We sell training equipment to technical schools from a catalogue. We need a bench where pupils learn to program a collaborative six-axis arm, with a feeder, a conveyor and a camera; the arm is to be our own, since schools expect spares for ten years.

1. 300 benches a year, at a works cost of no more than €9,000 each.
2. The arm carries 3 kg, reaches at least 550 mm and repeats within 0.1 mm. Tools fit ISO 9409-1-50-4-M6.
3. Workpieces are our existing pucks, 32 mm across and 15 mm high. At least eight are fed without refilling, found by camera, and sorted into three colours and rejects.
4. A palletising exercise takes at least five pucks and five of our square blocks (22 mm, corners rounded to 3 mm).
5. Schools' own stations bolt to the top: 8 mm T-slots at 40 mm pitch, M5 nuts.
6. With the arm parked it rolls through a door 900 mm wide and 2 m high. Length up to 1,250 mm, mass up to 160 kg, top between 700 and 900 mm high.
7. A pupil may lean on the top with 200 N, or pull the head of any post sideways with 50 N, without damage.
8. One 230 V outlet, about 200 W on average; compressed air at 6 bar through a 6 mm hose.
9. Pupils stand beside it without a fence: ISO 10218 and ISO/TS 15066. The arm must not drop when power fails.
10. Classroom dust; wiped with a damp cloth.
11. A joint can be exchanged at the school with hand tools.
12. Our works does machining, sheet metal, welding, printing and electronics assembly. Regular suppliers cover castings, forgings, mouldings, rubber, extrusions, gears, springs, coatings and circuit boards.

---

**Where the arm stands, and what it must hold**

The arm has to reach a feeder line, sorting lanes, a pallet and a sensing nest on one top. In the middle it would take the best space and turn its back on something. I put it at the rear left, on a riser 95 mm high. The farthest place it serves is then the nest, 455 mm across and 240 mm forward of its axis, so 514 mm away. Links of 274 and 230 mm and a wrist step of 116 mm give 620 mm.

With the arm level and the wrist tilted so that the flange face lies farthest out, 274 + 230 + √(116² + 105²) = 660 mm, the payload alone asks 3 × 9.81 × 0.66 = 19 N m of the shoulder. With my estimate of the links' own mass it becomes about 62 N m at the shoulder and 29 N m at the elbow. The payload at the flange face asks 3 × 9.81 × 0.156 = 4.6 N m of the first wrist joint and 3.1 N m of the second.

The reducer decides the repeatability. A planetary gear with 3 arc minutes of play would let the tool wander 0.54 mm at 620 mm, five times the limit. I take strain wave gears with crossed roller bearings, in three sizes:

- Base and shoulder: size 20 at 121 to 1. The motor gives 0.9 × 121 × 0.7 = 76 N m, and the gear's limit for average torque is 64 N m.
- Elbow: size 17 at 101 to 1. The motor gives 35 N m, the gear is rated at 31.
- Three wrist joints: size 14 at 101 to 1, rated at 10 N m.

At the base the motor works only against inertia, not against weight, but I give it the shoulder's joint, so there are three sizes to make and stock instead of four. A larger shoulder gear would give more than the present 3% margin, but would make both big joints wider and heavier. The thin margin rests on estimated masses, so it stays open until the links are weighed.

**One joint, three times**

Every joint has the same layout: a frameless motor in a turned 6061 case, a hollow C45 shaft, the gear in front, the brake and two encoder rings behind, and a round drive board under the cap. One board serves all six joints. A wave spring preloads the shaft's bearings with 75 × (4.6 − 2.5) = 157 N. Where tolerances widen its room to 3.04 mm it gives 117 N, only 6% above the gear's estimated thrust of 110 N at peak torque, so the gear's maker must confirm that thrust before release. The brakes close without power and hold 1.2 × 121 = 145 N m at the shoulder and 50 N m at the elbow.

The shoulder's output flange is held by friction under sixteen M3 screws: 16 × 2.6 kN × 0.15 × 31 mm = 193 N m, against the gear's peak of 113.

Housings and links are hollow, and the housings have side branches. Milled from solid they would be mostly chips, and at 300 to 900 a year dies with moving cores would not pay. I cast them in A356 in sand on cores, with walls of about 4 mm, and machine only seats, spigots and mouths. At the upper arm's waist, 81 mm across with a 4.5 mm wall, 113 N m gives about 6 MPa. The caps are moulded in ABS on a foam gasket.

Each seam is a spigot in a mouth with radial M3 screws, hidden under a silicone ring. Stretch the ring off, take out the screws and, once its wires are free, the link comes away. A pin in a notch lets it go back only one way.

**Wires that twist, and a hose that can't**

Joints that turn a full turn each way need their wires on the axis. Ten loose PTFE wires run from board to board through a 10 mm bore in each joint. The wrist joints twist them most, by an estimated 2,880° a metre, against the 3,440° that the wires there bear. A jacketed cable would be too stiff for that length.

The 4 mm suction hose beside a wire bundle of about 4 mm would fill the 8.4 mm bushes at the bore's ends, and the wires could no longer twist freely. So it lies outside under two ties. The price is range: with this tool on, base and last joint are limited to half a turn each way, and the two wrist joints between to a quarter.

**A top that is also a fixture**

A solid plate 20 mm thick would weigh 37 kg and need sixteen long T-slots milled in it. Eight sawn planks of 6063 profile have the slots already and weigh about 21 kg. They are 79.4 mm wide on a pitch of 80, so the extrusion's tolerance can't add up. With 200 N in the middle of its 1,040 mm span, a plank bends 1.8 mm at 16 MPa.

That is too soft under the arm, so two cross rails, 200 mm apart, carry the planks there. The riser's bolt rows are 80 mm apart: 113 N m makes 1.4 kN, or 0.7 kN on each of two M5 bolts. The frame is sawn profile too, screwed together, with laser-cut steel panels and doors round the control box.

**The puck's way**

A bowl feeder would be noisy and dear for a part that stacks. An acrylic tube stands 16 mm above its base, so the lowest puck slides out under it. Ten pucks fit. The bore is 32.8 mm, which lets a puck tip only about 4°. An air cylinder pushes the puck 48 mm onto the belt. The belt runs at one roller turn a second, about 100 mm/s, and stops at a sensor within the camera's view.

A 7 mm suction cup at 0.7 bar below atmosphere holds 2.7 N; a puck weighs 0.17 N. From there it goes to one of four chutes at 25°, each with room for six pucks, to the nest, or to a milled pallet with six round and six square pockets. The camera stands on a 25 × 2 mm stainless tube; 50 N at its head gives 39 MPa where it enters its socket.

**Power and stopping**

The 230 V stays in closed units, behind a lockable switch, and in sheathed cords. The arm runs on 48 V and the stations on 24 V. The emergency stop has two channels: it stops the arm, cuts the belt motor and vents the feeder, while the suction goes on holding. Only a separate button in the console's side arms it again.

**Building and servicing it**

Joints are built on the bench: motor first, then the gear, with the wave generator last so that the teeth mesh evenly. The frame takes its slot nuts before its ends are closed. Then come planks, control box, the rear panel with its units, riser, conveyor and stations, the arm from the foot outward, and last the camera stand.

**Check against the brief**

- Volume: our works and regular suppliers have the processes, but the hours for 300 a year are still to be worked out. Cost: not costed; planks, shared joints, sand castings and the single drive board serve it, but it must be summed against the €9,000 before release.
- Spares for ten years: not shown. The makers of motors, gears, brakes and encoders must still be asked to supply them that long.
- 3 kg: to be tested. On estimated masses the shoulder needs about 62 of its 64 N m, and the elbow 29 of its 31. A load centred 70 mm beyond the flange face would use up both margins; for that, or if the links weigh more, they must be lightened or the gears enlarged.
- Reach: met, 620 mm.
- Repeatability: to be tested. The 19-bit output encoder resolves 0.007 mm at full reach.
- Tool flange: met, four M6 on a 50 mm circle round a 31.5 mm pilot. T-slots: met, 8.2 mm wide at 40 mm pitch, with M5 nuts.
- Feeding, sorting, palletising: met with ten pucks, four lanes and six pockets of each shape. Finding pucks and telling their colours by camera: to be tested.
- Size: met, 1,108 × 787 mm over castors, handles and main switch, about 1.6 m high, top at 800 mm.
- Mass: met by estimate, 137.5 kg.
- Leaning: met, 16 MPa in a plank that yields at about 170. Pulling: met by calculation for the camera's tube, 39 MPa against a yield point of about 205; its foot and the short posts are to be tested.
- Outlet and air hose: met, with one mains cable and a 6 mm hose to a 6 bar regulator. Average power: to be tested; the arm's 120 W and at most 60 W at 24 V leave little for losses. If it comes out too high, the arm's cycle must slow down.
- Work without a fence: not yet met. Contact is sensed from motor current, without torque sensors, which is cheaper and coarser. At the shoulder's 180° a second the flange would strike at 0.66 × 3.14 = 2.1 m/s, by estimate three times what ISO/TS 15066 allows against a chest. So the control box must hold speed and force within safety-rated limits, still to be worked out, and the exercises will run slower.
- Power failure: met for a standing arm, as the brakes exceed the static load; stopping from full speed is to be tested.
- Dust and damp cloth: to be tested, since the running gap at each output has no rubbing seal of its own. It needs one if dust or water gets in.
- Joint exchange: to be tested at a school. It takes hex keys, a blade for the bonded cap plates, new cable ties and a contact extractor, since the wires pass a joint without their plug housing.

The joints have no hard stops, so the wires depend on the absolute encoders and the controller's limits. The encoders can't tell one turn from the next, and all joints but the elbow may make a full turn each way. So each drive board keeps writing its joint's angle, turns included, to an FRAM, a memory that needs no power, and on starting takes the turn nearest to it. That goes wrong only if a joint moves more than half a turn without power. Even at the wrist's 223° a second this would take 0.8 s, and the brakes must stop it far sooner. A spare joint leaves our works at zero, with its count at zero, and is wired there. A neighbour whose wires are unplugged with it must stand at zero too: wired a full turn off, they would later be twisted by two turns, in the wrist 5,760° a metre. If it can't be driven to zero beforehand, it is driven there right after the exchange, and its wires are unplugged, left to untwist and plugged in again.

To be done next:

1. Work out the control box's limits for work beside pupils (the arm's speed, its force in a blow and its force on a trapped hand), which the model that follows doesn't have yet, and measure contacts at them. Until then the bench can't be released.

design.py (build123d, millimetres) builds the pieces and their assembly, and ends with product, the parts list, where each made piece names the folder of its shop programs. Part 1 of 6:

FILE: design.py
"""Training workstation: a six-axis collaborative arm of the 3 kg class on a bench with conveyor, feeder, camera, chutes, pallet and console."""

import math
from functools import cache

from build123d import *


class Sizes:
    """A group of named sizes."""

    def __init__(self, **sizes):
        self.__dict__.update(sizes)


# ---------------------------------------------------------------- Arm
SHOULDER_HEIGHT = 135  # J2 above the foot's face
UPPER_ARM, FOREARM = 274, 230  # J2 to J3, J3 to J4
SHOULDER_STEP, ELBOW_STEP, WRIST_STEP = 128, 116, 116  # sideways steps; the last also J5 to J6
FLANGE_FACE = 105  # tool flange from J5
POSE = Sizes(swing=32, lean=11.5, fold=131.5, socket=-22)
SEAM_GAP = 0.5  # between a housing and the link that it turns
SEAM_SLOPE = 30  # of the plane in which cap and housing meet
FULLNESS = 2.2  # housings go from a circle to this superellipse
TAPER = 1.5  # of the barrels toward their caps
WALL, CAP_WALL, GASKET, FOAM = 4, 2.5, 0.8, 1.2  # the last two: the gap under a cap, and the foam that is squeezed into it
FIT, BOND, LEAD_IN = 0.04, 0.06, 0.4  # play of a spigot, glue gap, chamfer
JOURNAL, RUBBER_GRIP = 0.008, 0.4  # oversize of a bearing's journal (k5), and of rubber in its seat
MOUTH = Sizes(wall=7, depth=9.5, spigot=9, land=1, ring=6, groove=1.5, screw=4, sink=5.9, core=2.5)  # every seam: a spigot in a mouth, radial M3 screws under a ring
PIN = Sizes(d=3, length=8, proud=2, at=3.5, play=0.06, notch=5.5)  # clocks each spigot in a notch of its mouth, and each motor on its ledge
LIP = Sizes(height=3.5, wall=5.6, root=2.5, play=0.35)  # of a housing, inside its cap; the wall is thicker under it

# One joint in three sizes. z runs along the axis to the output, x to the branch. Gear, motor and brake sizes
LARGE = Sizes(name="Shoulder", front=64, nose=48, belly=51.5, branch=48, reach=63.5, blend=7, seam=39, cap=79, panel=35, pillar=20, screws=12, branch_screws=12, recess=91,
              size=20, gear=90, gear_length=29, pitch=50.8, spline=70, spline_width=7.5, brim=3, cam=8, gear_circle=84, gear_screws=12, gear_screw=30, out_circle=62, out_screws=16,
              back_ring=69, front_ring=(54, 1), stator=70, stack=14, coil=5, air=51, rotor=40, motor_nm=0.9, brake=68, brake_length=16, brake_circle=60, brake_nm=1.2,
              ratio=121, nominal=52, rated=64, peak=113, amps=5.9, lead_angle=120, grams=dict(flex=95, outer=330, inner=215, spline=105, cam=115, stack=175, coils=125, rotor=95, brake=330))
MIDDLE = Sizes(name="Elbow", front=59.5, nose=43.5, belly=47, branch=45.5, reach=62.5, blend=8, seam=43, cap=87, panel=30, pillar=30, screws=8, branch_screws=12, recess=81,
               size=17, gear=80, gear_length=26.5, pitch=43.2, spline=60, spline_width=6.5, brim=3, cam=7, gear_circle=74, gear_screws=12, gear_screw=30, out_circle=54, out_screws=16,
               back_ring=61, front_ring=(45, 1), stator=60, stack=10, coil=4.5, air=43, rotor=33, motor_nm=0.5, brake=52, brake_length=14, brake_circle=44, brake_nm=0.5,
               ratio=101, nominal=31, rated=31, peak=70, amps=3.2, lead_angle=120, grams=dict(flex=70, outer=255, inner=165, spline=65, cam=65, stack=100, coils=75, rotor=55, brake=150))
SMALL = Sizes(name="Wrist", front=57.5, nose=40.5, belly=41.7, branch=40.5, reach=58, blend=9, seam=35, cap=72, panel=30, pillar=20, screws=8, branch_screws=8, recess=74,
              size=14, gear=70, gear_length=23.5, pitch=35.6, spline=50, spline_width=6, brim=2.4, cam=6.3, gear_circle=64, gear_screws=8, gear_screw=25, out_circle=44, out_screws=8,
              back_ring=52, front_ring=(36.6, 0.6), stator=50, stack=8, coil=4, air=35, rotor=28, motor_nm=0.25, brake=52, brake_length=14, brake_circle=44, brake_nm=0.5,
              ratio=101, nominal=10, rated=10, peak=36, amps=1.6, lead_angle=135, grams=dict(flex=45, outer=185, inner=140, spline=42, cam=33, stack=60, coils=45, rotor=27, brake=150))
# The flexspline is held and the circular spline is the output. nominal: the gear's torque at 2000 rpm in; rated: what motor and gear give without end.
# At the shoulder that is the gear's limit for average torque; its motor gives 0.9 x 121 x 0.7 = 76 N m.
SHAFT = Sizes(bore=14, hollow=17, nose=17 + JOURNAL, cam=19, neck=24, flat=8.8, groove=(18, 1.3), seal=30, tail=25 + JOURNAL, collar=28.5, square=22, end=21, cam_circle=24)
TUBE = Sizes(d=12, body=13, bore=10, pitch=0.75, thread=4.5, nut=2.5, guard=8.4, grip=3.6)
ENCODER = Sizes(outer=34, inner=20, seat=0.5, screw=2.8, hub=13.6, face=7.8)  # the two rings; their places lie so far behind the brake
NOSE_BEARING, TAIL_BEARING, TUBE_BEARING, LIP_SEAL = (17, 26, 5), (25, 37, 7), (12, 18, 4), (30, 42, 7)  # 6803, 6805 and 6701, greased and sealed
WAVE = Sizes(bore=31, d=36.5, t=0.45, waves=4.5, turns=3, free=4.6, room=2.5, drawn=2.8)  # crest to crest, 75 N/mm, solid at 1.35
# Its room scatters from 2.2 to 3.04, and it presses with 180 to 117 N: always more than the gear's thrust at peak torque, 110 N.
FLOAT = 0.3  # room behind a bonded ring, which finds its own place
CASE = Sizes(wall=3, flange=3, front=8, lead_hole=7, lead_way=12, pilot=1.2, screw=6.5, sink=7, under_hole=1.6, shield=11, ledge=13, carrier=9, carrier_bore=36)
BOARD = Sizes(d=62, hole=14, t=1.6, circle=49, pillar=6, head=56)
BRIDGE = Sizes(pillar=12, t=2, bar=3.6, ring=10.4, tongue=(28.2, 9), head=(2, 5.6), lug=7.4)  # over each drive board; the bus is tied to it
DRIVE_SOCKETS = {"J1": (15.5, 13.5, 0), "J2": (15.5, -13.5, 0), "J3": (-13, -16.5, 0), "J4": (-21.5, 11, 90), "J5": (-10.6, 19.6, 0), "J6": (9.6, 21, 0)}  # bus in and out, motor, brake, encoder, buttons
TOOL_SOCKETS, BUTTON_SOCKETS = {"J1": (-19, 0, 90), "J2": (10, 0, 90)}, {"J1": (-8, -14, 0)}
CORD_GROOVE = {0.6: (1, 0.45), 1: (1.5, 0.75), 1.5: (2, 1.15)}  # O-ring cord: groove width and depth
for j in (LARGE, MIDDLE, SMALL):  # stations along the axis, from the output back
    j.out_face = j.front - 7
    j.gear_back = j.out_face - j.gear_length
    j.ring_face = j.out_face - j.spline_width - 1
    j.cam_back = j.out_face - 0.8 - j.cam
    j.ledge = j.gear_back - CASE.flange
    j.case = j.stator + 2 * CASE.wall
    j.stack_front = j.gear_back - CASE.front - 1.5 - j.coil
    j.coil_back = j.stack_front - j.stack - j.coil
    j.shield_back = j.coil_back - 2 - CASE.shield
    j.tail_bearing = j.shield_back + CASE.shield - TAIL_BEARING[2]
    j.brake_back = j.shield_back - j.brake_length
    j.shaft_end = j.brake_back - 5
    j.tube_bearing = j.brake_back - 1
    j.head = j.brake_back - CASE.carrier
    j.tube_seat = j.out_face + NOSE_BEARING[2] + 3.5
    j.tube_nut = j.tube_seat + 3
    j.tube_front, j.tube_back = j.tube_nut + TUBE.nut + 0.5, j.brake_back - ENCODER.face
    j.board = j.head - BOARD.t - BOARD.pillar
    j.back = 87
CORNER = Sizes(front=56, nose=43.5, belly=46.5, branch=40.5, reach=57, blend=6, back=50, lid=5, panel=29, window=68, branch_screws=8)
UPPER_TUBE = Sizes(length=UPPER_ARM - LARGE.reach - MIDDLE.reach, ends=(LARGE.branch, MIDDLE.branch), waist=40.5, at=0.52, fullness=2.2, screws=12, hose=10, head=-30)
FORE_TUBE = Sizes(length=FOREARM - CORNER.reach - SMALL.reach, ends=(CORNER.branch, SMALL.branch), waist=34.5, at=0.55, fullness=2.3, screws=8, hose=25, head=-30)
FOOT = Sizes(height=SHOULDER_HEIGHT - LARGE.front - SEAM_GAP, d=130, rim=10, flare=52, circle=112, scallop=24, pad=32, socket=30,
             dowel=8, dowel_circle=110, fuse=(48.7, 36))
FOOT_BRIDGE = Sizes(span=104, w=11, t=2, sink=6, shelf=(60, 36), shelf_y=10, ties=((-20, 20), (14, 0)), slot=(5, 2.4), neck=4)  # across the foot's underside; the bus is tied to it
PANEL = Sizes(cap=87, pillar=30, t=1, dome=43, rise=6, window=37, key_circle=57, key=(3, 8), button=17, board=68, mat=1.2, over_switch=2.2, lamp_circle=28)
KEY = Sizes(proud=1.2, body=(4.6, 9, 2), hood=(7.6, 13, 3.5), web=0.6, play=0.3)  # each small key: a stout body on a thin hood; width, length and corner
TOOL = Sizes(step=88, d=63, circle=50, pilot=31.5, pilot_depth=6, room=62, shelf=82, well=44, floor=92, socket=75, board=54, board_circle=49, line=71)  # ISO 9409-1-50-4-M6
SUCKER = Sizes(adapter=8, head=14, head_length=20, stem=8.5, length=49, port=10)
HOSE, STRAP_SLOPE = 4, 24  # the vacuum hose; a tie leaves its link so many degrees before it
UNION = Sizes(d=10, length=32, offset=9.5, lug=4)  # on the riser, where the hose's moving part begins

# ---------------------------------------------------------------- Bench
WIDTH, DEPTH, TOP = 1080, 720, 800  # height
BAR, PLANK, CASTOR, END_CAP = 40, (80, 20), 90, 3  # profiles with slot 8
PLANK_GAP = 0.6  # planks are so much narrower than their pitch, twice the extrusion's tolerance; their screws set the pitch
SLOT = Sizes(mouth=8.2, lip=4, wide=20, upright=6.5, floor=8, depth=12.2, core=6.8)
GROMMET = Sizes(hole=50, front=(-418, -280), rear=(-464, 280), console=(400, -200))
DOOR = Sizes(w=497, h=584, depth=16, t=1.2, window=(324, 410), margin=76, hinges=(80, 504))
PANEL_SHEET, CONTROLLER = 1.5, (345, 345, 145)
FLOOR = Sizes(rails=190, box_x=230, box_screws=130, flange=2)  # two rails under the floor carry the control box
MAINS_BOX = Sizes(x=370, size=(130, 160, 85), flange=22, screws=(90, 184), switch=48, outlets=42, entry=(16, 40, 55))
SUPPLY = Sizes(x=170, y=-85, size=(162, 42, 32), screws=180)  # on the rear panel
TIE_BAR = Sizes(w=40, t=3, ys=(-100, 190), pitch=16, slot=(7, 8))  # under the top; each cable is tied to a bridge between two slots
TIE_MOUNT, TIE_BASE = Sizes(side=18, h=10, places=((-418, 300), (-430, 340))), Sizes(side=25, h=6)  # for slots, and for sheet
MAINS_CABLE, AIR_HOSE = 7.2, 6  # diameters
NAME_PLATE = Sizes(w=112, h=52, x=-441, holes=(100, 40))
RISER = Sizes(x=-212, y=220, height=95, foot=(246, 190, 10), top=(234, 190, 12), web=12, side=99, cross=80, span=62, bolts=(115, 40))
CROSS = Sizes(span=200, z=TOP - PLANK[1] - BAR / 2, t=3, leg=50, holes=(19, 39))  # two rails under the planks that carry the riser
STAND = Sizes(x=-237, y=-300, foot=(92, 62, 8), column=(60, 44), cores=30, top=(68, 64, 8), flange=66, neck=36, socket=56, circle=52, post=25, wall=2, lengths=(346, 306),
              turn=66, clamp=(48, 44, 24), boom=(172, 10, 22), slot=14, camera=161, bracket=(36, 22, 26))
BELT = Sizes(y=-160, z=893, left=-528, right=-72, roller=30, t=1.5, width=59, bed=(60, 30), end=18, plate=8, screws=(28, 45), legs=(-382, -153), drop=59, journal=8)
LEG = Sizes(w=38, t=2, foot=44, holes=20)
FEEDER = Sizes(x=-437, y=-106, base=(68, 60, 30), cheek=(17, 44, 26), gap=34, tube=(40, 146), bore=32.8, seat=10, stroke=50, pusher=(32, 55, 14), yoke=(92, 8, 24), cylinder=(24, 95, 30))
POSTS = Sizes(side=25, wall=1.5, foot=(60, 25, 2), bolts=44, short=108, tall=156, x=(-341, -119), y=(-260, -60))
CHUTE = Sizes(x=96, y=-288, z=830, slope=25, length=210, w=43, h=9, t=1.2, pitch=47.5, bars=(62, 150), bar=(16, 8), stop=6, bracket=2)
PALLET = Sizes(x=119, y=120, side=220, t=10, legs=(198, 200), corner=98, pitch=(42, 40), round=34, square=23, pocket=3, tray=2, skirt=16)
PUCK = Sizes(d=32, h=15)
RACK = Sizes(x=368, y=76, w=41, depth=20, h=222, pitch=44.5, t=1.2, lip=9, mouth=36, foot=(76, 180, 3), stop=(25, 25, 48))
STATION = Sizes(x=243, y=-20, foot=(74, 44, 8), column=94, head=(46, 50, 18), nest=9, eye=(12, 13), funnel=(2, 30), pegs=16.4)
CONSOLE = Sizes(x=393, y=-351, w=250, front=50, slope=14, length=250, flat=17, t=1.5, foot=27, cutout=(197, 141), screen=151, keys=29, switches=(-92, -30, 32, 92), reset=(100, 24))  # the reset button
DUCT = Sizes(w=25, h=40, wall=1.5, pitch=12.5, lengths=dict(Rear=644, Side=416, Cross=235, Short=133))
PITCH = {2.5: 0.45, 3: 0.5, 4: 0.7, 5: 0.8, 6: 1, 8: 1.25}  # ISO metric coarse
CLEAR = {2.5: 2.9, 3: 3.4, 4: 4.5, 5: 5.5, 6: 6.6, 8: 9}
HEAD = {2.5: 4.5, 3: 5.5, 4: 7, 5: 8.5, 6: 10, 8: 13}  # ISO 4762
UP, DOWN = (Align.CENTER, Align.CENTER, Align.MIN), (Align.CENTER, Align.CENTER, Align.MAX)
FLIP, TO_X, TO_Y = Rot(180, 0, 0), Rot(0, 90, 0), Rot(-90, 0, 0)  # turn +z down, to +x, to +y
TO_LEFT, TO_FRONT = Rot(0, -90, 0), Rot(90, 0, 0)  # turn +z to -x, to -y
UNION_MIDDLE = Pos(0, UNION.offset, UNION.d / 2)


# ---------------------------------------------------------------- Sketches and features that many pieces share
def sin(degrees):
    return math.sin(math.radians(degrees))


def cos(degrees):
    return math.cos(math.radians(degrees))


def tan(degrees):
    return math.tan(math.radians(degrees))


def half_section(*corners):
    """The half section of a round piece through corners (radius, z) or (radius, z, chamfer)."""
    points = []
    for k, corner in enumerate(corners):
        here = Vector(corner[0], 0, corner[1])
        if len(corner) == 2:
            points.append(here)
        else:
            points += [here + (Vector(other[0], 0, other[1]) - here).normalized() * corner[2] for other in (corners[k - 1], corners[(k + 1) % len(corners)])]
    return Face(Wire.make_polygon(points))


def sleeve(inner, outer, z0, z1, edge=0):
    """The half section of a plain ring, by its diameters."""
    broken = (edge,) if edge else ()
    return half_section((inner / 2, z0), (outer / 2, z0, *broken), (outer / 2, z1, *broken), (inner / 2, z1))


def superellipse(radius, fullness, angle):
    return radius / (abs(cos(angle)) ** fullness + abs(sin(angle)) ** fullness) ** (1 / fullness)


def closed_curve(points):
    return Wire([Edge.make_spline([Vector(p) for p in points], periodic=True, parameters=list(range(len(points) + 1)))])


def squircle(radius, fullness, z=0):
    """A section between circle and square."""
    return Face(closed_curve([(superellipse(radius, fullness, a) * cos(a), superellipse(radius, fullness, a) * sin(a), z) for a in range(180, 540, 15)]))


def folded(plane, thickness, *corners):
    """The section of bent sheet along its middle line; the inner radius is one thickness."""
    with BuildSketch(plane) as section:
        with BuildLine():
            FilletPolyline(*corners, radius=1.5 * thickness)
        trace(line_width=thickness)
    return section.sketch


def circle_of(count, diameter, z, start=0, turn=Location()):
    """Places on a bolt circle."""
    return [Rot(0, 0, start + 360 * k / count) * Pos(diameter / 2, 0, z) * turn for k in range(count)]


def grid(xs, ys, z=0, turn=Location()):
    return [Pos(x, y, z) * turn for x in xs for y in ys]


def both(size):
    return (-size, size)


def drill(places, diameter, depth, above=0):
    """Holes that go down each place's z."""
    with Locations(*[place * Pos(0, 0, above) for place in places]):
        Cylinder(diameter / 2, depth + above, align=DOWN, mode=Mode.SUBTRACT)


def tap(places, size, depth, above=0, room=math.inf):
    """Blind threads, with the core hole three pitches deeper, as far as there is room."""
    drill(places, size, depth, above)
    drill(places, size - PITCH[size], min(depth + 3 * PITCH[size], room))


def counterbore(places, size, sink, depth):
    drill(places, CLEAR[size], depth)
    drill(places, HEAD[size] + (0.5 if size < 4 else 1), sink)


def countersink(places, diameter, depth):
    """For M3 screws."""
    tool = Solid.revolve(half_section((0, 0), (diameter / 2, 0), (CLEAR[3] / 2, (CLEAR[3] - diameter) / 2), (CLEAR[3] / 2, -depth), (0, -depth)).moved(Pos(0, 0, 0.02)), 360, Axis.Z)
    with Locations(*places):
        add(tool, mode=Mode.SUBTRACT)


def mouth_screws(radius, count):
    """The radial screws of a mouth whose face lies on z = 0 and looks up; each place is on the groove's floor."""
    return circle_of(count, 2 * (radius - MOUTH.groove), -MOUTH.screw, 180 / count, TO_X)


def cut_mouth(place, radius, count):
    """Spigot bore, ring groove and sunk screw holes."""
    bore = radius - MOUTH.wall
    revolve(half_section((0, 1), (bore + LEAD_IN + 1, 1), (bore, -LEAD_IN), (bore, -MOUTH.depth), (0, -MOUTH.depth)).moved(place), Axis.Z.located(place), mode=Mode.SUBTRACT)
    revolve(sleeve(2 * (radius - MOUTH.groove), 2 * radius + 6, -MOUTH.land - MOUTH.ring, -MOUTH.land).moved(place), Axis.Z.located(place), mode=Mode.SUBTRACT)
    seats = [place * p for p in mouth_screws(radius, count)]
    countersink(seats, MOUTH.sink, MOUTH.wall)
    with BuildSketch(Plane(place * Pos(bore, 0, 0.5))) as notch:
        SlotCenterToCenter(2 * PIN.proud, PIN.d + PIN.play)
    extrude(notch.sketch, -PIN.notch - 0.5, mode=Mode.SUBTRACT)


def spigot_threads(place, radius, count):
    """Where the screws of that mouth enter the spigot."""
    return [place * p * Pos(0, 0, MOUTH.groove - MOUTH.wall) for p in mouth_screws(radius, count)]


def spigot_radius(radius):
    return radius - MOUTH.wall - FIT / 2


def spigot_pin(place, radius):
    """Where the clocking pin for that mouth enters the spigot."""
    return place * Pos(radius - MOUTH.wall, 0, -PIN.at) * TO_X


# ---------------------------------------------------------------- Arm: skin
def barrel_row(j, z):
    """Half width and fullness of a barrel at z."""
    along = min(1, (j.front - z) / (j.front + 5))
    return j.nose + (j.belly - j.nose) * (1 - (1 - along) ** 2) - tan(TAPER) * max(0, -z - 5), 2 + (FULLNESS - 2) * along**2 * (3 - 2 * along)


@cache
def barrel(j, wall=0):
    stations = [j.front - (j.front + j.back + 1) * k / 8 for k in range(9)]
    with BuildPart() as body:
        loft([squircle(barrel_row(j, z)[0] - wall, barrel_row(j, z)[1], z) for z in stations])
    return body.part


@cache
def tee(j):
    """Barrel and branch, blended."""
    with BuildPart() as body:
        add(barrel(j))
        with BuildSketch(Plane.YZ.rotated((90, 0, 0))):
            Circle(j.branch)
        extrude(amount=j.reach)
        fillet(body.edges().filter_by(GeomType.BSPLINE).filter_by(lambda e: e.bounding_box().min.X > 0), j.blend)
    return body.part


def seam_plane(j, offset=0):
    return Plane(origin=(0, 0, -j.seam), x_dir=(cos(SEAM_SLOPE), 0, -sin(SEAM_SLOPE)), z_dir=(sin(SEAM_SLOPE), 0, cos(SEAM_SLOPE))).offset(offset)


def seam_outline(j, inset, lift, shorter=0):
    """The barrel, less inset, where it is cut lift behind the seam; as it lies in the seam's plane."""
    points = []
    for angle in range(180, 540, 15):
        z = -j.seam
        for _ in range(3):
            radius = superellipse(barrel_row(j, z)[0] - inset, FULLNESS, angle)
            z = -j.seam - lift / cos(SEAM_SLOPE) - tan(SEAM_SLOPE) * radius * cos(angle)
        points.append(((radius / cos(SEAM_SLOPE) - shorter) * cos(angle) + lift * tan(SEAM_SLOPE), radius * sin(angle), 0))
    return closed_curve(points)


def lip_outline(j, play=0):
    """The lip stands square on the seam, and the cap's wall slopes past it."""
    return seam_outline(j, CAP_WALL + LIP.play - play, (LIP.height + GASKET) / 2, (LIP.height - GASKET) / 2 * tan(SEAM_SLOPE))


def branch_mouth(j):
    return Pos(j.reach, 0, 0) * TO_X


def branch_core(j):
    return j.branch - MOUTH.wall - MOUTH.core


@cache
def housing_room(j):
    """The cored room behind the gear's ledge and in the branch."""
    with BuildPart() as branch:
        with Locations(TO_X):
            Cylinder(branch_core(j), j.reach + 1, align=UP)
        revolve(sleeve(0, j.gear + 2 * WALL, j.ledge - CASE.ledge - 0.5, j.front), mode=Mode.SUBTRACT)  # the gear's seat stays whole
    with BuildPart() as wide:
        add(barrel(j, WALL))
        split(bisect_by=seam_plane(j, LIP.root))
    with BuildPart() as room:
        add(barrel(j, LIP.wall))
        split(bisect_by=seam_plane(j, LIP.root), keep=Keep.BOTTOM)
        add(wide.part)
        split(bisect_by=Plane.XY.offset(j.ledge - CASE.ledge), keep=Keep.BOTTOM)
        add(branch.part)
    return room.part


def gear_screws(j, z):
    return circle_of(j.gear_screws, j.gear_circle, z, 180 / j.gear_screws)


def case_pin(j):
    return Pos(j.gear_circle / 2, 0, j.ledge)


def lead_way(j):
    """The notch in the ledge through which the motor's leads pass as it goes in."""
    return Rot(0, 0, j.lead_angle) * Pos(j.case / 2 + 3.5 - CASE.lead_way / 2, 0, j.ledge)


def housing(j):
    seat, back = j.gear / 2 + FIT / 2, j.ledge - CASE.ledge - 1
    with BuildPart() as part:
        add(tee(j))
        split(bisect_by=seam_plane(j, -LIP.height))
        add(housing_room(j), mode=Mode.SUBTRACT)
        extrude(Face(Wire.make_circle(2 * j.belly), [lip_outline(j)]).moved(Location(seam_plane(j))), LIP.height + 1, -seam_plane(j).z_dir, mode=Mode.SUBTRACT)
        revolve(half_section((0, j.front), (j.recess / 2, j.front), (j.recess / 2, j.front - 10), (seat + LEAD_IN, j.front - 10), (seat, j.front - 10 - LEAD_IN), (seat, j.ledge),
                             (j.case / 2 + 0.5, j.ledge), (j.case / 2 + 0.5, back), (0, back)), mode=Mode.SUBTRACT)
        tap(gear_screws(j, j.ledge), 3, 9)
        drill([case_pin(j)], PIN.d, PIN.length)
        drill([lead_way(j)], CASE.lead_way, CASE.ledge + 1)
        cut_mouth(branch_mouth(j), j.branch, j.branch_screws)
    return part.part


def make_shoulder_housing():
    return housing(LARGE)


def make_elbow_housing():
    return housing(MIDDLE)


def make_wrist_housing():
    return housing(SMALL)


@cache
def corner_room():
    with BuildPart() as room:
        add(barrel(CORNER, WALL))
        split(bisect_by=Plane.XY.offset(CORNER.front - MOUTH.depth - 4), keep=Keep.BOTTOM)
        split(bisect_by=Plane.XY.offset(CORNER.lid - CORNER.back + WALL))
        Cylinder(CORNER.nose - MOUTH.wall - MOUTH.core, CORNER.front + 1, align=UP)
        with Locations(TO_X):
            Cylinder(branch_core(CORNER), CORNER.reach + 1, align=UP)
    return room.part


def make_elbow_corner():
    with BuildPart() as part:
        add(tee(CORNER))
        split(bisect_by=Plane.XY.offset(CORNER.lid - CORNER.back))
        add(corner_room(), mode=Mode.SUBTRACT)
        drill([Pos(0, 0, CORNER.lid - CORNER.back) * FLIP], CORNER.window, WALL + 1)
        cut_mouth(Pos(0, 0, CORNER.front), CORNER.nose, MIDDLE.screws)
        cut_mouth(branch_mouth(CORNER), CORNER.branch, CORNER.branch_screws)
    return part.part


@cache
def lid_skin():
    radius = barrel_row(CORNER, CORNER.lid - CORNER.back)[0]
    with BuildPart() as part:
        loft([squircle(radius, FULLNESS), squircle(radius - 0.3, FULLNESS, CORNER.lid)])
        fillet(part.edges().sort_by(Axis.Z)[-1], 3.5)
    return part.part


def make_elbow_lid():
    lip, radius = CORNER.window / 2 - 0.1, barrel_row(CORNER, CORNER.lid - CORNER.back)[0]
    with BuildPart() as part:
        add(lid_skin())
        loft([squircle(radius - CAP_WALL, FULLNESS), squircle(radius - CAP_WALL - 1, FULLNESS, CORNER.lid - CAP_WALL)], mode=Mode.SUBTRACT)
        for z, mode in ((CORNER.lid - CAP_WALL, Mode.ADD), (CORNER.lid, Mode.SUBTRACT)):  # sunk panel, with an even wall
            loft([squircle(CORNER.panel - 2, FULLNESS, z - 0.5), squircle(CORNER.panel + 2, FULLNESS, z + 0.5)], mode=mode)
        revolve(half_section((lip - 1.7, 3), (lip + 0.05, 3), (lip - 0.05, -WALL, LEAD_IN), (lip - 1.55, -WALL)))  # spigot
    return part.part


def tube_row(t, z):
    """Half width and fullness of a waisted link at z."""
    waist = t.at * t.length
    end, along = (t.ends[0], 1 - z / waist) if z < waist else (t.ends[1], (z - waist) / (t.length - waist))
    swell = along**2 * (2 - along)
    return t.waist + (end - t.waist) * swell, t.fullness - (t.fullness - 2) * swell


@cache
def tube_skin(t):
    stations = [t.length * k / 8 for k in range(9)]
    with BuildPart() as body:
        loft([squircle(*tube_row(t, z), z) for z in stations])
    return body.part


def tube_room(t, past=0):
    """Half section of the core, which runs on past both spigots."""
    low, high = (r - MOUTH.wall - 6 for r in t.ends)
    inside = [(tube_row(t, z)[0] - WALL - 0.5, z) for z in (t.length * k / 8 for k in range(1, 8))]
    first, last = -MOUTH.spigot - past, t.length + MOUTH.spigot + past
    return half_section((0, first), (low, first), (low, 2), *inside, (high, t.length - 2), (high, last), (0, last))


def link_pins(t):
    return [spigot_pin(Location(), t.ends[0]), spigot_pin(Pos(0, 0, t.length) * FLIP, t.ends[1])]


def link_tube(t):
    low, high = (spigot_radius(r) for r in t.ends)
    with BuildPart() as part:
        add(tube_skin(t))
        revolve(half_section((0, -MOUTH.spigot), (low, -MOUTH.spigot, LEAD_IN), (low, 0), (0, 0)))
        revolve(half_section((0, t.length), (high, t.length), (high, t.length + MOUTH.spigot, LEAD_IN), (0, t.length + MOUTH.spigot)))
        revolve(tube_room(t, 1), mode=Mode.SUBTRACT)
        drill(spigot_threads(Location(), t.ends[0], t.screws) + spigot_threads(Pos(0, 0, t.length) * FLIP, t.ends[1], t.screws), 3, 6.5, 1)
        drill(link_pins(t), PIN.d, 6.5, 1)
    return part.part


def make_upper_arm():
    return link_tube(UPPER_TUBE)


def make_forearm():
    return link_tube(FORE_TUBE)


def foot_bolts(z):
    return circle_of(4, FOOT.circle, z, 45)


@cache
def foot_skin():
    rim, column = FOOT.d / 2, LARGE.nose
    with BuildPart() as body:
        with BuildSketch(Plane.XZ):
            with BuildLine():
                Polyline((column + 0.4, FOOT.flare), (column, FOOT.height), (0, FOOT.height), (0, 0), (rim, 0), (rim - 0.4, FOOT.rim + 2))
                TangentArc((column + 0.4, FOOT.flare), (rim - 0.4, FOOT.rim + 2), tangent=(0.03, -1))
            make_face()
        revolve()
        with BuildSketch():  # pad of the cable socket
            with Locations((-rim + 10, 0)):
                RectangleRounded(26, FOOT.pad + 2, 4)
        extrude(amount=FOOT.socket + FOOT.pad / 2, taper=2)
        with Locations(*circle_of(4, 2 * column + FOOT.scallop + 5, FOOT.rim, 45)):  # room for the bolt heads
            Cone(FOOT.scallop / 2, FOOT.scallop / 2 + 1.6, FOOT.height - FOOT.rim, align=UP, mode=Mode.SUBTRACT)
    return body.part


def foot_room(past=0):
    neck = LARGE.nose - MOUTH.wall - MOUTH.core
    return half_section((0, -past), (45, -past), (45, 0), (43, FOOT.flare - 4), (neck, FOOT.height - MOUTH.depth - 3), (neck, FOOT.height + past), (0, FOOT.height + past))


FOOT_SOCKET, FOOT_FUSE = Pos(-FOOT.d / 2, 0, FOOT.socket) * TO_LEFT, Pos(0, *FOOT.fuse) * TO_Y
FOOT_DOWELS = circle_of(2, FOOT.dowel_circle, 0, 90)


def foot_bridge_screws(z):
    return circle_of(2, FOOT_BRIDGE.span, z, 0, FLIP)


def make_foot():
    with BuildPart() as part:
        add(foot_skin())
        revolve(foot_room(1), mode=Mode.SUBTRACT)
        cut_mouth(Pos(0, 0, FOOT.height), LARGE.nose, LARGE.screws)
        drill(foot_bolts(FOOT.rim), CLEAR[6], FOOT.rim, 1)
        drill(foot_bolts(FOOT.rim - 1), 11, 0, 4)  # spot faces
        drill([FOOT_SOCKET], 27, 0, 5)
        drill([FOOT_SOCKET], 20, 28)  # M20 x 1.5
        drill([FOOT_FUSE], 17, 0, 8)
        drill([FOOT_FUSE], 12, 8)  # M12 x 1
        drill([FOOT_DOWELS[0] * FLIP], FOOT.dowel, 9)
        with BuildSketch(FOOT_DOWELS[1]):  # the second dowel only stops it from turning
            SlotCenterToCenter(2, FOOT.dowel + 0.02)
        extrude(amount=9, mode=Mode.SUBTRACT)
        with BuildSketch():  # seat of the bridge
            SlotCenterToCenter(FOOT_BRIDGE.span, FOOT_BRIDGE.w + 1)
        extrude(amount=FOOT_BRIDGE.sink, mode=Mode.SUBTRACT)
        tap(foot_bridge_screws(FOOT_BRIDGE.sink), 3, 7.5)
    return part.part


def make_foot_bridge():
    """One tie holds the leads of socket and fuse, and one takes the twist of J1."""
    b = FOOT_BRIDGE
    with BuildPart() as part:
        with BuildSketch():
            SlotCenterToCenter(b.span, b.w)
            with Locations((0, b.shelf_y)):
                RectangleRounded(*b.shelf, 2)
            with Locations(*foot_bridge_screws(0)):
                Circle(CLEAR[3] / 2, mode=Mode.SUBTRACT)
            with Locations(*[(x, y + side) for x, y in b.ties for side in both((b.neck + b.slot[1]) / 2)]):
                RectangleRounded(*b.slot, 0.8, mode=Mode.SUBTRACT)
        extrude(amount=b.t)
    return part.part


def cap_screws(z):
    return circle_of(2, BOARD.circle, z, 90, FLIP)


def well_floor(j, buttons=False):
    """Where the cap's two wells stand on the pillars."""
    return j.board - BOARD.t - (PANEL.pillar + BOARD.t if buttons else j.pillar)


def key_places(z):
    return circle_of(4, PANEL.key_circle, z, 45)


@cache
def cap_skin(j, buttons=False):
    """The cap's outside: barrel end, panel recess and two screw wells."""
    end, floor = -(PANEL.cap if buttons else j.cap), well_floor(j, buttons)
    with BuildPart() as body:
        add(barrel(j))
        split(bisect_by=seam_plane(j, -GASKET), keep=Keep.BOTTOM)
        split(bisect_by=Plane.XY.offset(end))
        fillet(body.edges().sort_by(Axis.Z)[0], 2 if buttons else 3.5)
        extrude(panel_outline(j, buttons, 0.15).moved(Pos(0, 0, end)), PANEL.t, (0, 0, 1), mode=Mode.SUBTRACT)
        with Locations(*cap_screws(floor - 2)):
            Cone(3.1, 3.4, floor - end, align=UP, mode=Mode.SUBTRACT)
    return body.part


@cache
def cap_room(j, buttons=False):
    end, floor = -(PANEL.cap if buttons else j.cap), well_floor(j, buttons)
    with BuildPart() as room:
        add(barrel(j, CAP_WALL))
        split(bisect_by=seam_plane(j, 2), keep=Keep.BOTTOM)
        split(bisect_by=Plane.XY.offset(end + PANEL.t + 2))
        fillet(room.edges().sort_by(Axis.Z)[0], 1.5)
        with Locations(*cap_screws(floor)):
            Cone(4.7, 5, floor - end, align=UP, mode=Mode.SUBTRACT)
    return room.part


def cap_openings(j, buttons=False):
    with BuildPart() as openings:
        with Locations(*cap_screws(well_floor(j, buttons))):
            Cylinder(CLEAR[3] / 2, 3, align=UP)
        if buttons:
            with BuildSketch(Plane.XY.offset(-PANEL.cap)):
                Circle(PANEL.window / 2)
                with Locations(*key_places(0)):
                    SlotOverall(PANEL.key[1] + 0.8, PANEL.key[0] + 0.8, rotation=90)
            extrude(amount=PANEL.t + 2)
    return openings.part


def cap(j, buttons=False):
    with BuildPart() as part:
        add(cap_skin(j, buttons))
        add(cap_room(j, buttons), mode=Mode.SUBTRACT)
        add(cap_openings(j, buttons), mode=Mode.SUBTRACT)
    return part.part


def make_shoulder_cap():
    return cap(LARGE)


def make_elbow_cap():
    return cap(MIDDLE)


def make_wrist_cap():
    return cap(SMALL)


def make_button_cap():
    return cap(SMALL, True)


def panel_outline(j, buttons=False, play=0):
    return Face(Wire.make_circle(PANEL.key_circle / 2 + 3.5 + play)) if buttons else squircle(j.panel + play, FULLNESS + 0.3)


def cap_plate(j):
    with BuildPart() as part:
        extrude(panel_outline(j), PANEL.t, (0, 0, 1))
    return part.part


def make_large_cap_plate():
    return cap_plate(LARGE)


def make_cap_plate():
    return cap_plate(SMALL)


def make_button_plate():
    with BuildPart() as part:
        extrude(panel_outline(SMALL, True), PANEL.t, (0, 0, 1))
        with BuildSketch():
            Circle(PANEL.dome / 2 + 0.6)
            with Locations(*key_places(0)):
                SlotOverall(PANEL.key[1] + 0.8, PANEL.key[0] + 0.8, rotation=90)
        extrude(amount=PANEL.t, mode=Mode.SUBTRACT)
    return part.part


def dome_section(wall=0):
    rim, crown, rise = PANEL.dome / 2 - wall, PANEL.dome / 2 - 9 - wall / 4, PANEL.t + PANEL.rise - wall
    with BuildSketch(Plane.XZ) as section:
        with BuildLine():
            Polyline((crown, rise), (0, rise), (0, 0), (rim, 0), (rim - 0.1, PANEL.t + 0.5))
            TangentArc((crown, rise), (rim - 0.1, PANEL.t + 0.5), tangent=(1, 0))
        make_face()
    return section.sketch


def make_light_dome():
    with BuildPart() as part:
        revolve(dome_section())
        revolve(dome_section(2), mode=Mode.SUBTRACT)
        drill([Pos(0, 0, PANEL.t + PANEL.rise)], PANEL.button + 0.8, 3)
    return part.part


KEY_HEIGHT = PANEL.cap + well_floor(SMALL, True)  # from the button board to the cap's face


def make_keypad():
    """Five keys on one translucent mat, each hollow over its switch. Its lip presses on the cap's ceiling, and it hugs the two screw wells."""
    rim, ceiling = PANEL.board / 2, KEY_HEIGHT - PANEL.t - 2
    lip = ceiling + 0.5
    with BuildPart() as part:
        with BuildSketch():
            Circle(PANEL.board / 2)
            with Locations(*circle_of(2, BOARD.circle, 0, 90)):
                Circle(4.55, mode=Mode.SUBTRACT)
        extrude(amount=PANEL.mat)
        revolve(half_section((rim - 1.3, 0), (rim, 0), (rim - 0.3, lip), (rim - 0.9, lip)))
        with Locations(*circle_of(4, PANEL.lamp_circle, 0)):  # a thin window over each lamp
            Cylinder(3, PANEL.mat + 0.9, align=UP)
            Cylinder(2, PANEL.mat + 0.1, align=UP, mode=Mode.SUBTRACT)
        for outline, height in ((KEY.hood, PANEL.over_switch + KEY.web), (KEY.body, ceiling - KEY.play)):
            with BuildSketch():
                with Locations(*key_places(0)):
                    RectangleRounded(*outline)
            extrude(amount=height)
        with BuildSketch():
            with Locations(*key_places(0)):
                SlotOverall(PANEL.key[1], PANEL.key[0], rotation=90)
        extrude(amount=KEY_HEIGHT + KEY.proud)
        crown = KEY_HEIGHT + PANEL.rise + 0.5
        revolve(half_section((0, 0), (PANEL.button / 2, 0), (PANEL.button / 2, crown, 0.8), (0, crown)))
        revolve(half_section((0, 0), (6.4, 0), (6.2, crown - 2.5), (2, crown - 2.5), (1.8, PANEL.over_switch), (0, PANEL.over_switch)), mode=Mode.SUBTRACT)
        with BuildSketch():
            with Locations(*key_places(0)):
                RectangleRounded(*KEY.hood)
            offset(amount=-KEY.web)
        extrude(amount=PANEL.over_switch, mode=Mode.SUBTRACT)
    return part.part


def gasket(j):
    """Lies flat round the housing's lip, under the rim of the cap."""
    with BuildPart() as part:
        extrude(Face(seam_outline(j, 0.3, GASKET / 2), [lip_outline(j, 0.05)]), FOAM, (0, 0, 1))
    return part.part


def make_shoulder_gasket():
    return gasket(LARGE)


def make_elbow_gasket():
    return gasket(MIDDLE)


def make_wrist_gasket():
    return gasket(SMALL)


def seam_ring(radius):
    with BuildPart() as part:
        revolve(sleeve(2 * (radius - MOUTH.groove - RUBBER_GRIP), 2 * radius + 0.4, 0, MOUTH.ring))  # stretched into its groove
    return part.part


def make_shoulder_ring():
    return seam_ring(LARGE.branch)


def make_upper_arm_ring():
    return seam_ring(MIDDLE.branch)


def make_elbow_ring():
    return seam_ring(CORNER.nose)


def make_wrist_ring():
    return seam_ring(SMALL.branch)


# ---------------------------------------------------------------- Arm: the made pieces of a joint
def cord_groove(bore, cord, face, way):
    """Half section of the groove of an O-ring in a face; way: into the metal."""
    width, depth = CORD_GROOVE[cord]
    return sleeve(bore + cord - width, bore + cord + width, *sorted((face, face + way * depth)))


def shield_screws(j):
    return circle_of(3, j.case, j.shield_back + CASE.screw, 105, TO_X)


def lead_hole(j):
    return Rot(0, 0, j.lead_angle) * Pos(j.case / 2, 0, j.coil_back + 1) * TO_X


def motor_case(j):
    face, back, bore, seal = j.gear_back, j.shield_back + 3, j.stator / 2 + BOND / 2, LIP_SEAL[1] / 2
    with BuildPart() as part:
        revolve(half_section((seal, face, LEAD_IN), (j.gear / 2, face), (j.gear / 2, j.ledge, LEAD_IN), (j.case / 2, j.ledge), (j.case / 2, back, LEAD_IN), (bore, back, LEAD_IN),
                             (bore, j.stack_front), (bore - 1.5, j.stack_front), (bore - 1.5, face - CASE.front), (SHAFT.seal / 2 + 1.5, face - CASE.front),
                             (SHAFT.seal / 2 + 1.5, face - LIP_SEAL[2]), (seal, face - LIP_SEAL[2])))
        revolve(cord_groove(j.back_ring, 1.5, face, -1), mode=Mode.SUBTRACT)
        drill(gear_screws(j, face), CLEAR[3], CASE.flange)
        drill([case_pin(j) * FLIP], PIN.d + 0.1, CASE.flange)
        drill([lead_hole(j)], CASE.lead_hole, CASE.wall + 1)
        countersink(shield_screws(j), CASE.sink, CASE.wall + 1)
    return part.part


def make_shoulder_motor_case():
    return motor_case(LARGE)


def make_elbow_motor_case():
    return motor_case(MIDDLE)


def make_wrist_motor_case():
    return motor_case(SMALL)


def brake_screws(j, z):
    return circle_of(3, j.brake_circle, z, 45, FLIP)


def end_shield(j):
    back, front, seat, spigot = j.shield_back, j.shield_back + CASE.shield, TAIL_BEARING[1] / 2, j.stator / 2
    pilot, floor = j.brake / 2 + FIT, j.tail_bearing - WAVE.room
    with BuildPart() as part:
        revolve(half_section((seat - 3, back), (pilot, back), (pilot, back - CASE.pilot, LEAD_IN), (j.case / 2, back - CASE.pilot, LEAD_IN), (j.case / 2, back + 3), (spigot, back + 3),
                             (spigot, front, LEAD_IN), (seat, front, LEAD_IN), (seat, floor), (seat - 3, floor)))
        drill(brake_screws(j, back), 3, CASE.shield)
        tap([p * Pos(0, 0, -CASE.wall) for p in shield_screws(j)], 3, 4, 0.5, spigot - seat - CASE.under_hole)  # the drill's point leaves the bearing's seat a wall
    return part.part


def make_shoulder_end_shield():
    return end_shield(LARGE)


def make_elbow_end_shield():
    return end_shield(MIDDLE)


def make_wrist_end_shield():
    return end_shield(SMALL)


def cam_screws(z):
    return circle_of(4, SHAFT.cam_circle, z, 45)


def hollow_end(j):
    """Where the wide bore of the motor shaft ends."""
    return j.cam_back - 3


def motor_shaft(j):
    """The smallest wave generator has no room for screws inside its flexible bearing: it sits on a flat, between a narrow shoulder and a circlip.
    The tail bearing stops against a collar, or against the smallest rotor's seat: both are wider than the 27 mm that it needs."""
    nose, rotor_front, rotor_back = j.out_face + 2.5 + NOSE_BEARING[2], j.stack_front + 2, j.stack_front - j.stack - 2
    seat, shoulder, tail = (j.rotor - BOND) / 2, j.rotor / 2 + 2, j.shield_back + CASE.shield
    floor, end, cam_face = j.tube_bearing + TUBE_BEARING[2] + 1, j.brake_back - ENCODER.seat, j.cam_back + j.cam
    neck = [(SHAFT.neck / 2, j.cam_back, LEAD_IN), (SHAFT.neck / 2, j.gear_back + 1), (SHAFT.seal / 2, j.gear_back + 1, 0.6)] if j is SMALL else [(SHAFT.seal / 2, j.cam_back, 0.6)]
    collar = [(shoulder, rotor_front + 2), (shoulder, rotor_front)] if shoulder > SHAFT.seal / 2 else []
    step = [(seat, rotor_back), (SHAFT.collar / 2, rotor_back), (SHAFT.collar / 2, tail)] if seat > SHAFT.collar / 2 else [(seat, tail)]
    with BuildPart() as part:
        revolve(half_section((SHAFT.bore / 2, nose), (SHAFT.nose / 2, nose, LEAD_IN), (SHAFT.nose / 2, j.out_face + 2.5), (SHAFT.cam / 2 - FIT / 2, j.out_face + 2.5, 0.3),
                             (SHAFT.cam / 2 - FIT / 2, j.cam_back), *neck, (SHAFT.seal / 2, rotor_front + 2 * bool(collar)), *collar, (seat, rotor_front), *step,
                             (SHAFT.tail / 2, tail), (SHAFT.tail / 2, end, LEAD_IN), (SHAFT.end / 2 - FIT / 2, end), (SHAFT.end / 2 - FIT / 2, j.shaft_end, 0.3),
                             (TUBE_BEARING[1] / 2, j.shaft_end, 0.3), (TUBE_BEARING[1] / 2, floor), (SHAFT.hollow / 2, floor), (SHAFT.hollow / 2, hollow_end(j)),
                             (SHAFT.bore / 2, hollow_end(j) + (SHAFT.hollow - SHAFT.bore) / 2 * tan(20))))
        with BuildSketch(Plane.XY.offset(j.shield_back - 1)):  # the square that drives the brake disc
            Circle(SHAFT.tail)
            Rectangle(SHAFT.square, SHAFT.square, mode=Mode.SUBTRACT)
        extrude(amount=-j.brake_length, mode=Mode.SUBTRACT)
        if j is SMALL:
            revolve(sleeve(SHAFT.groove[0], SHAFT.neck, cam_face, cam_face + SHAFT.groove[1]), mode=Mode.SUBTRACT)
            with Locations((SHAFT.flat, 0, j.cam_back + 1)):
                Box(2, SHAFT.cam, nose - j.cam_back, align=(Align.MIN, Align.CENTER, Align.MIN), mode=Mode.SUBTRACT)
        else:
            tap(cam_screws(j.cam_back), 2.5, 7)
    return part.part


def make_shoulder_motor_shaft():
    return motor_shaft(LARGE)


def make_elbow_motor_shaft():
    return motor_shaft(MIDDLE)


def make_wrist_motor_shaft():
    return motor_shaft(SMALL)


def output_screws(j, z):
    """M3, grade 12.9, at 2 N m. At the least preload, 2.6 kN, their friction holds 193, 168 and 68 N m in the three sizes. None lies in line with a seam's screw."""
    return circle_of(j.out_screws, j.out_circle, z, 0 if j.out_screws == j.screws else 180 / j.out_screws)


def flange_trough(j):
    """Middle diameter and width of the trough in which the output screws sit."""
    outer, width = max(j.nose - MOUTH.wall - 6.5, j.out_circle / 2 + 3.5), 10 if j is SMALL else 12
    return 2 * outer - width, width


def output_flange(j):
    face, shoulder, seat = j.out_face, j.front + SEAM_GAP, NOSE_BEARING[1] / 2
    tip, rim, pilot, relief = shoulder + MOUTH.spigot, j.recess / 2 - 0.4, j.spline / 2 + FIT / 2, j.pitch / 2 - 1
    floor, (middle, width) = face + 2.5 + NOSE_BEARING[2], flange_trough(j)
    with BuildPart() as part:
        revolve(half_section((TUBE.d / 2, j.tube_nut), (middle / 2, j.tube_nut), (middle / 2, tip), (spigot_radius(j.nose), tip, LEAD_IN), (spigot_radius(j.nose), shoulder), (rim, shoulder),
                             (rim, face - 1.5, LEAD_IN), (pilot, face - 1.5, LEAD_IN), (pilot, face), (relief, face), (relief, face + 2.5), (seat, face + 2.5, LEAD_IN), (seat, floor),
                             (seat - 2, floor), (seat - 2, j.tube_seat), (TUBE.d / 2, j.tube_seat)))
        revolve(sleeve(middle - width, middle + width, shoulder, tip + 1), mode=Mode.SUBTRACT)
        revolve(cord_groove(*j.front_ring, face, 1), mode=Mode.SUBTRACT)
        drill(output_screws(j, shoulder), CLEAR[3], shoulder - face)
        drill(spigot_threads(Pos(0, 0, shoulder) * FLIP, j.nose, j.screws), 3, 7, 0.5)
        drill([spigot_pin(Pos(0, 0, shoulder) * FLIP, j.nose)], PIN.d, 7, 0.5)
    return part.part


def make_shoulder_output_flange():
    return output_flange(LARGE)


def make_elbow_output_flange():
    return output_flange(MIDDLE)


def make_wrist_output_flange():
    return output_flange(SMALL)


def cable_tube(j):
    """A nut draws its front shoulder against the output flange; bearing and encoder ring sit against the rear one."""
    outer, body, back = TUBE.d / 2, TUBE.body / 2, j.tube_bearing + TUBE_BEARING[2]
    with BuildPart() as part:
        revolve(half_section((TUBE.bore / 2, j.tube_front), (outer - FIT / 2, j.tube_front, 0.3), (outer - FIT / 2, j.tube_seat), (body, j.tube_seat), (body, back), (outer, back),
                             (outer, j.tube_back, 0.3), (TUBE.bore / 2, j.tube_back)))
    return part.part


def make_shoulder_cable_tube():
    return cable_tube(LARGE)


def make_elbow_cable_tube():
    return cable_tube(MIDDLE)

def make_wrist_cable_tube():
    return cable_tube(SMALL)


def board_holes(z):
    return circle_of(4, BOARD.circle, z, 0, FLIP)


def encoder_carrier(j):
    """Sits on the back of the brake, at z = 0."""
    rim, pilot = j.brake / 2 + 2, j.brake / 2 + FIT
    with BuildPart() as part:
        revolve(half_section((CASE.carrier_bore / 2, 0), (pilot, 0), (pilot, 1.5, LEAD_IN), (rim, 1.5), (rim, -CASE.carrier, LEAD_IN), (CASE.carrier_bore / 2, -CASE.carrier)))
        counterbore(brake_screws(j, -CASE.carrier), 3, 4.5, CASE.carrier)
        tap(board_holes(-CASE.carrier), 3, 5)
    return part.part


def make_large_encoder_carrier():
    return encoder_carrier(LARGE)


def make_encoder_carrier():
    return encoder_carrier(SMALL)


def bridge_posts(z):
    """Three of the board's holes: the one toward the branch, then the cap's two."""
    return [board_holes(z)[0], *cap_screws(z)]


def make_cable_bridge():
    b, post = BRIDGE, BOARD.circle / 2
    with BuildPart() as part:
        with BuildSketch() as outline:
            Circle(b.ring + b.bar / 2)
            with Locations((-b.bar / 2, 0)):
                Rectangle(post, 2 * post, align=(Align.MAX, Align.CENTER), mode=Mode.SUBTRACT)
            Rectangle(b.bar, 2 * post)
            Rectangle(post, b.bar + 1, align=(Align.MIN, Align.CENTER))
            Circle(b.ring - b.bar / 2, mode=Mode.SUBTRACT)
            with Locations((post, 0)):
                Rectangle(b.bar, 2 * b.tongue[1] + b.bar)
            for y in both(b.tongue[1]):  # a tongue on each side, whose head keeps the tie on
                with Locations((b.tongue[0], y)):
                    Rectangle(b.bar + 1, b.bar)
                with Locations((b.tongue[0] + b.bar / 2 + b.head[0] / 2, y)):
                    RectangleRounded(*b.head, 0.8)
            with Locations((post, 0), (0, post), (0, -post)):
                Circle(b.lug / 2)
                Circle(CLEAR[3] / 2, mode=Mode.SUBTRACT)
        extrude(amount=b.t)
    return part.part


def round_board(diameter, holes, middle=0):
    with BuildPart() as part:
        with BuildSketch():
            Circle(diameter / 2)
            with Locations(*holes):
                Circle(1.6, mode=Mode.SUBTRACT)
            if middle:
                Circle(middle / 2, mode=Mode.SUBTRACT)
        extrude(amount=BOARD.t)
    return part.part


def make_drive_board():
    return round_board(BOARD.d, circle_of(4, BOARD.circle, 0), BOARD.hole)


def make_button_board():
    return round_board(PANEL.board, circle_of(2, BOARD.circle, 0, 90))


def make_tool_board():
    return round_board(TOOL.board, circle_of(2, TOOL.board_circle, 0, 90))


# ---------------------------------------------------------------- Arm: tool end
TOOL_SOCKET = Pos(SMALL.nose - 2, 0, TOOL.socket + 2) * TO_X


def flange_bolts(z):
    return circle_of(4, TOOL.circle, z, 45)


def make_tool_flange():
    face, rim = SMALL.front + SEAM_GAP, SMALL.nose
    with BuildPart() as part:
        revolve(half_section((TOOL.room / 2, face), (rim, face), (rim, TOOL.step, 2), (TOOL.d / 2, TOOL.step), (TOOL.d / 2, FLANGE_FACE, 1), (TOOL.pilot / 2, FLANGE_FACE, LEAD_IN),
                             (TOOL.pilot / 2, FLANGE_FACE - TOOL.pilot_depth), (0, FLANGE_FACE - TOOL.pilot_depth), (0, TOOL.floor), (TOOL.well / 2, TOOL.floor), (TOOL.well / 2, TOOL.shelf), (TOOL.room / 2, TOOL.shelf)))
        revolve(sleeve(2 * rim - 0.8, 2 * rim + 2, TOOL.line - 1.6, TOOL.line - 0.8), mode=Mode.SUBTRACT)  # parting line of the I/O ring
        cut_mouth(Pos(0, 0, face) * FLIP, rim, SMALL.screws)
        tap(flange_bolts(FLANGE_FACE), 6, 10)
        drill([Pos(-TOOL.circle / 2, 0, FLANGE_FACE)], 6, 7)  # locating pin
        tap(circle_of(2, TOOL.board_circle, TOOL.shelf, 90, FLIP), 3, 7.5)
        drill([TOOL_SOCKET], 12, 0, 3)
        drill([TOOL_SOCKET], 8, 12)  # M8 x 0.5
    return part.part


def make_tool_adapter():
    """Stands on the flange's face."""
    with BuildPart() as part:
        revolve(half_section((0, -4), (TOOL.pilot / 2 - FIT / 2, -4, LEAD_IN), (TOOL.pilot / 2 - FIT / 2, 0), (TOOL.d / 2, 0), (TOOL.d / 2, SUCKER.adapter, 1), (0, SUCKER.adapter)))
        drill(flange_bolts(SUCKER.adapter), CLEAR[6], SUCKER.adapter)
        drill([Pos(0, 0, SUCKER.adapter)], 6, SUCKER.adapter + 4)
    return part.part


STEM_PORT = Pos(0, -SUCKER.head / 2 + 1, SUCKER.port) * TO_FRONT


def make_suction_stem():
    head, stem = SUCKER.head / 2, SUCKER.stem / 2
    with BuildPart() as part:
        revolve(half_section((0, -10), (3, -10, 0.6), (3, -2), (2.3, -2), (2.3, 0), (head, 0), (head, SUCKER.head_length, 1.5), (stem, SUCKER.head_length), (stem, SUCKER.length, 0.3), (0, SUCKER.length)))
        drill([Pos(0, 0, SUCKER.length)], 3.5, SUCKER.length - SUCKER.port + 2)
        tap([Pos(0, 0, SUCKER.length)], 5, 6)
        drill([STEM_PORT], 9, 0, 2)
        drill([STEM_PORT], 5, head - 1)
    return part.part


# ---------------------------------------------------------------- Arm: bought parts of a joint
def turned(*sections):
    with BuildPart() as part:
        for section in sections:
            revolve(section)
    return part.part


def make_flexspline(j):
    wall, brim = j.pitch / 2 - 0.05, j.gear_back + j.brim
    with BuildPart() as part:
        revolve(half_section((j.gear / 2, j.gear_back), (j.gear / 2, brim), (wall, brim), (wall, j.out_face - 0.5), (wall - 0.6, j.out_face - 0.5), (wall - 0.6, brim - 0.6),
                             (j.back_ring / 2 - 1.5, brim - 0.6), (j.back_ring / 2 - 1.5, j.gear_back)))
        drill(gear_screws(j, brim), CLEAR[3], j.brim)
    return part.part


def make_roller_bearing_outer(j):
    race, back = j.spline / 2 + 2, j.gear_back + j.brim
    middle = (back + j.ring_face) / 2
    with BuildPart() as part:
        revolve(half_section((race, back), (j.gear / 2, back), (j.gear / 2, j.ring_face, 0.3), (race, j.ring_face), (race, middle + 2.5), (race + 2.5, middle), (race, middle - 2.5)))
        drill(gear_screws(j, j.ring_face), CLEAR[3], j.gear_length)
    return part.part


def make_roller_bearing_inner(j):
    """With its rollers."""
    race, back, face = j.spline / 2 + 1.97, j.gear_back + j.brim, j.out_face - j.spline_width
    middle = (back + j.ring_face) / 2
    with BuildPart() as part:
        revolve(half_section((j.pitch / 2 + 1, back + 0.8), (race, back + 0.8), (race, middle - 2.5), (race + 2.5, middle), (race, middle + 2.5), (race, face), (j.pitch / 2 + 1, face)))
        drill(output_screws(j, face), 3, 8)
    return part.part


def make_circular_spline(j):
    with BuildPart() as part:
        revolve(sleeve(j.pitch, j.spline, j.out_face - j.spline_width, j.out_face, 0.3))
        drill(output_screws(j, j.out_face), CLEAR[3], j.spline_width)
    return part.part


def make_wave_generator(j):
    rim, face = j.pitch / 2 - 0.7, j.cam_back + j.cam
    with BuildPart() as part:
        revolve(sleeve(SHAFT.cam, 2 * rim, j.cam_back, face))
        revolve(sleeve(2 * rim - 4.5, 2 * rim - 1.6, face - 0.8, face), mode=Mode.SUBTRACT)  # the flexible bearing's ball track
        if j is SMALL:
            with Locations((SHAFT.flat + FIT / 2, 0, face)):
                Box(2, 8, j.cam - 1.2, align=(Align.MIN, Align.CENTER, Align.MAX))
        else:
            drill(cam_screws(face), CLEAR[2.5], j.cam)
    return part.part


def make_stator(j):
    with BuildPart() as part:
        revolve(sleeve(j.air, j.stator, j.stack_front - j.stack, j.stack_front))
        with Locations(*circle_of(18, j.air, j.stack_front)):
            Box(2.4, 1.2, j.stack, align=DOWN, mode=Mode.SUBTRACT)  # slot mouths
    return part.part


def make_windings(j):
    return turned(sleeve(j.air + 2, j.stator - 5, j.stack_front, j.stack_front + j.coil, 1), sleeve(j.air + 2, j.stator - 5, j.coil_back, j.coil_back + j.coil, 0.3))


def make_rotor(j):
    with BuildPart() as part:
        revolve(sleeve(j.rotor, j.air - 1.2, j.stack_front - j.stack - 2, j.stack_front + 2))
        with Locations(*circle_of(20, j.air - 1.2, j.stack_front + 2)):
            Box(4, 0.5, j.stack + 4, align=DOWN, mode=Mode.SUBTRACT)  # between the magnets
    return part.part


def make_brake(j):
    """Friction plate, sleeves, armature and coil body; its mounting face is z = 0."""
    with BuildPart() as part:
        revolve(sleeve(SHAFT.tail + 2, j.brake, -1.5, 0))
        revolve(half_section((SHAFT.tail / 2 + 1, -4), (j.brake / 2, -4), (j.brake / 2, -6.2), (j.brake / 2 - 2, -6.2), (j.brake / 2 - 2, -6.5), (j.brake / 2, -6.5),
                             (j.brake / 2, -j.brake_length), (SHAFT.tail / 2 + 1, -j.brake_length)))
        with Locations(*brake_screws(j, 0)):
            Cylinder(2.6, 5, align=UP)
        drill(brake_screws(j, -j.brake_length), CLEAR[3], j.brake_length)
    return part.part


def make_brake_disc(j):
    with BuildPart() as part:
        with BuildSketch(Plane.XY.offset(-3.95)):
            Circle(j.brake_circle / 2 - 3.2)
            Rectangle(SHAFT.square + 0.1, SHAFT.square + 0.1, mode=Mode.SUBTRACT)
            Circle(SHAFT.tail / 2 + 3.3)
            RectangleRounded(SHAFT.square + 0.1, SHAFT.square + 0.1, 3, mode=Mode.SUBTRACT)
        extrude(amount=2.4)
    return part.part


RING_SCREW = Pos(-ENCODER.outer / 2, 0, -ENCODER.screw) * TO_LEFT


def make_motor_encoder_ring():
    """z = 0 is the back of the brake. Its hub sits against the shaft's shoulder, and it comes off over the smaller ring."""
    e, bore = ENCODER, SHAFT.end / 2
    with BuildPart() as part:
        revolve(half_section((bore, -e.seat, 0.3), (e.outer / 2, -e.seat), (e.outer / 2, -e.face), (12, -e.face), (12, -5), (bore, -5)))
        drill([RING_SCREW], 3, 8)
    return part.part


def make_output_encoder_ring():
    """z = 0 is the back of the brake. Its hub sits against the inner ring of the tube's bearing."""
    e, bore = ENCODER, (TUBE.d + BOND) / 2
    return turned(half_section((bore, -1), (e.hub / 2, -1), (e.hub / 2, -5.6), (e.inner / 2, -5.6), (e.inner / 2, -e.face), (bore, -e.face)))


def make_encoder_head():
    with BuildPart() as part:
        add(round_board(BOARD.head, circle_of(4, BOARD.circle, 0), BOARD.hole))
        with Locations((0, 14.5, 0), (0, -8.8, 0)):  # one reader over each ring
            Box(5, 3, 0.6, align=DOWN)
    return part.part


def make_cable_guard(bore=TUBE.guard):
    seat = (TUBE.bore + RUBBER_GRIP) / 2
    return turned(half_section((bore / 2, -4), (seat, -4, 0.3), (seat, 0), (TUBE.d / 2, 0), (TUBE.d / 2, 1.5), (bore / 2, 1.5, 0.8)))


def ball_track(size, gap=0):
    """The line between a bearing's rings; the balls are drawn with the outer one."""
    radius, middle, ball = size[0] / 2 + 0.16 * (size[1] - size[0]) + gap, size[2] / 2, 0.05 * (size[1] - size[0])
    return [(radius, 0), (radius, middle - ball), (radius - ball, middle), (radius, middle + ball), (radius, size[2])]


def make_inner_ring(size):
    return turned(half_section((size[0] / 2, size[2]), (size[0] / 2, 0), *ball_track(size)))


def make_outer_ring(size):
    return turned(half_section((size[1] / 2, size[2], 0.2), (size[1] / 2, 0, 0.2), *ball_track(size, 0.02)))


def make_lip_seal():
    lip, rim, width = LIP_SEAL[0] / 2, LIP_SEAL[1] / 2, LIP_SEAL[2]
    return turned(half_section((rim + RUBBER_GRIP / 2, 0), (rim + RUBBER_GRIP / 2, width, 0.4), (rim - 1.5, width), (rim - 1.5, 1.5), (lip + 2.2, 1.5), (lip + 2.2, width - 1), (lip, width - 1), (lip, width - 2.5), (lip + 1, 0)))


def make_wave_washer():
    """Flat wire, wound in waves whose crests stand on each other."""
    w = WAVE
    pitch, steps, ramp = (w.drawn + 0.04) / w.turns, round(8 * w.waves * w.turns), 180 / w.waves  # each turn climbs to the next in its last half wave
    climb = lambda a: sum((1 - cos(180 * min(max((a - 360 * k) / ramp + 1, 0), 1))) / 2 for k in range(1, w.turns))
    height = lambda a: pitch * climb(a) + (pitch - w.t - 0.04) * (1 - cos(w.waves * a)) / 2
    edge = lambda d: Edge.make_spline([Vector(d / 2 * cos(a), d / 2 * sin(a), height(a)) for a in (360 * w.turns * k / steps for k in range(steps + 1))], parameters=list(range(steps + 1)))
    with BuildPart() as part:
        add(Solid.extrude(Face.make_surface_from_curves(edge(w.bore), edge(w.d)), (0, 0, w.t)))
    return part.part


def make_o_ring(bore, cord):
    with BuildPart() as part:
        Torus((bore + cord) / 2, cord / 2)
    return part.part


def make_circlip():
    """DIN 471, 19 x 1.2."""
    with BuildPart() as part:
        with BuildSketch():
            with Locations((0, 0.5)):
                Circle(11)
            with Locations((0, -10.4)):
                RectangleRounded(11, 4, 1.5)
            Circle(SHAFT.groove[0] / 2, mode=Mode.SUBTRACT)
            with Locations((0, -10)):
                Rectangle(3, 8, mode=Mode.SUBTRACT)
            with Locations((-3.4, -10.5), (3.4, -10.5)):
                Circle(1, mode=Mode.SUBTRACT)
        extrude(amount=1.2)
    return part.part


def make_dowel(d, length):
    return turned(sleeve(0, d, 0, length, 0.1 * d))
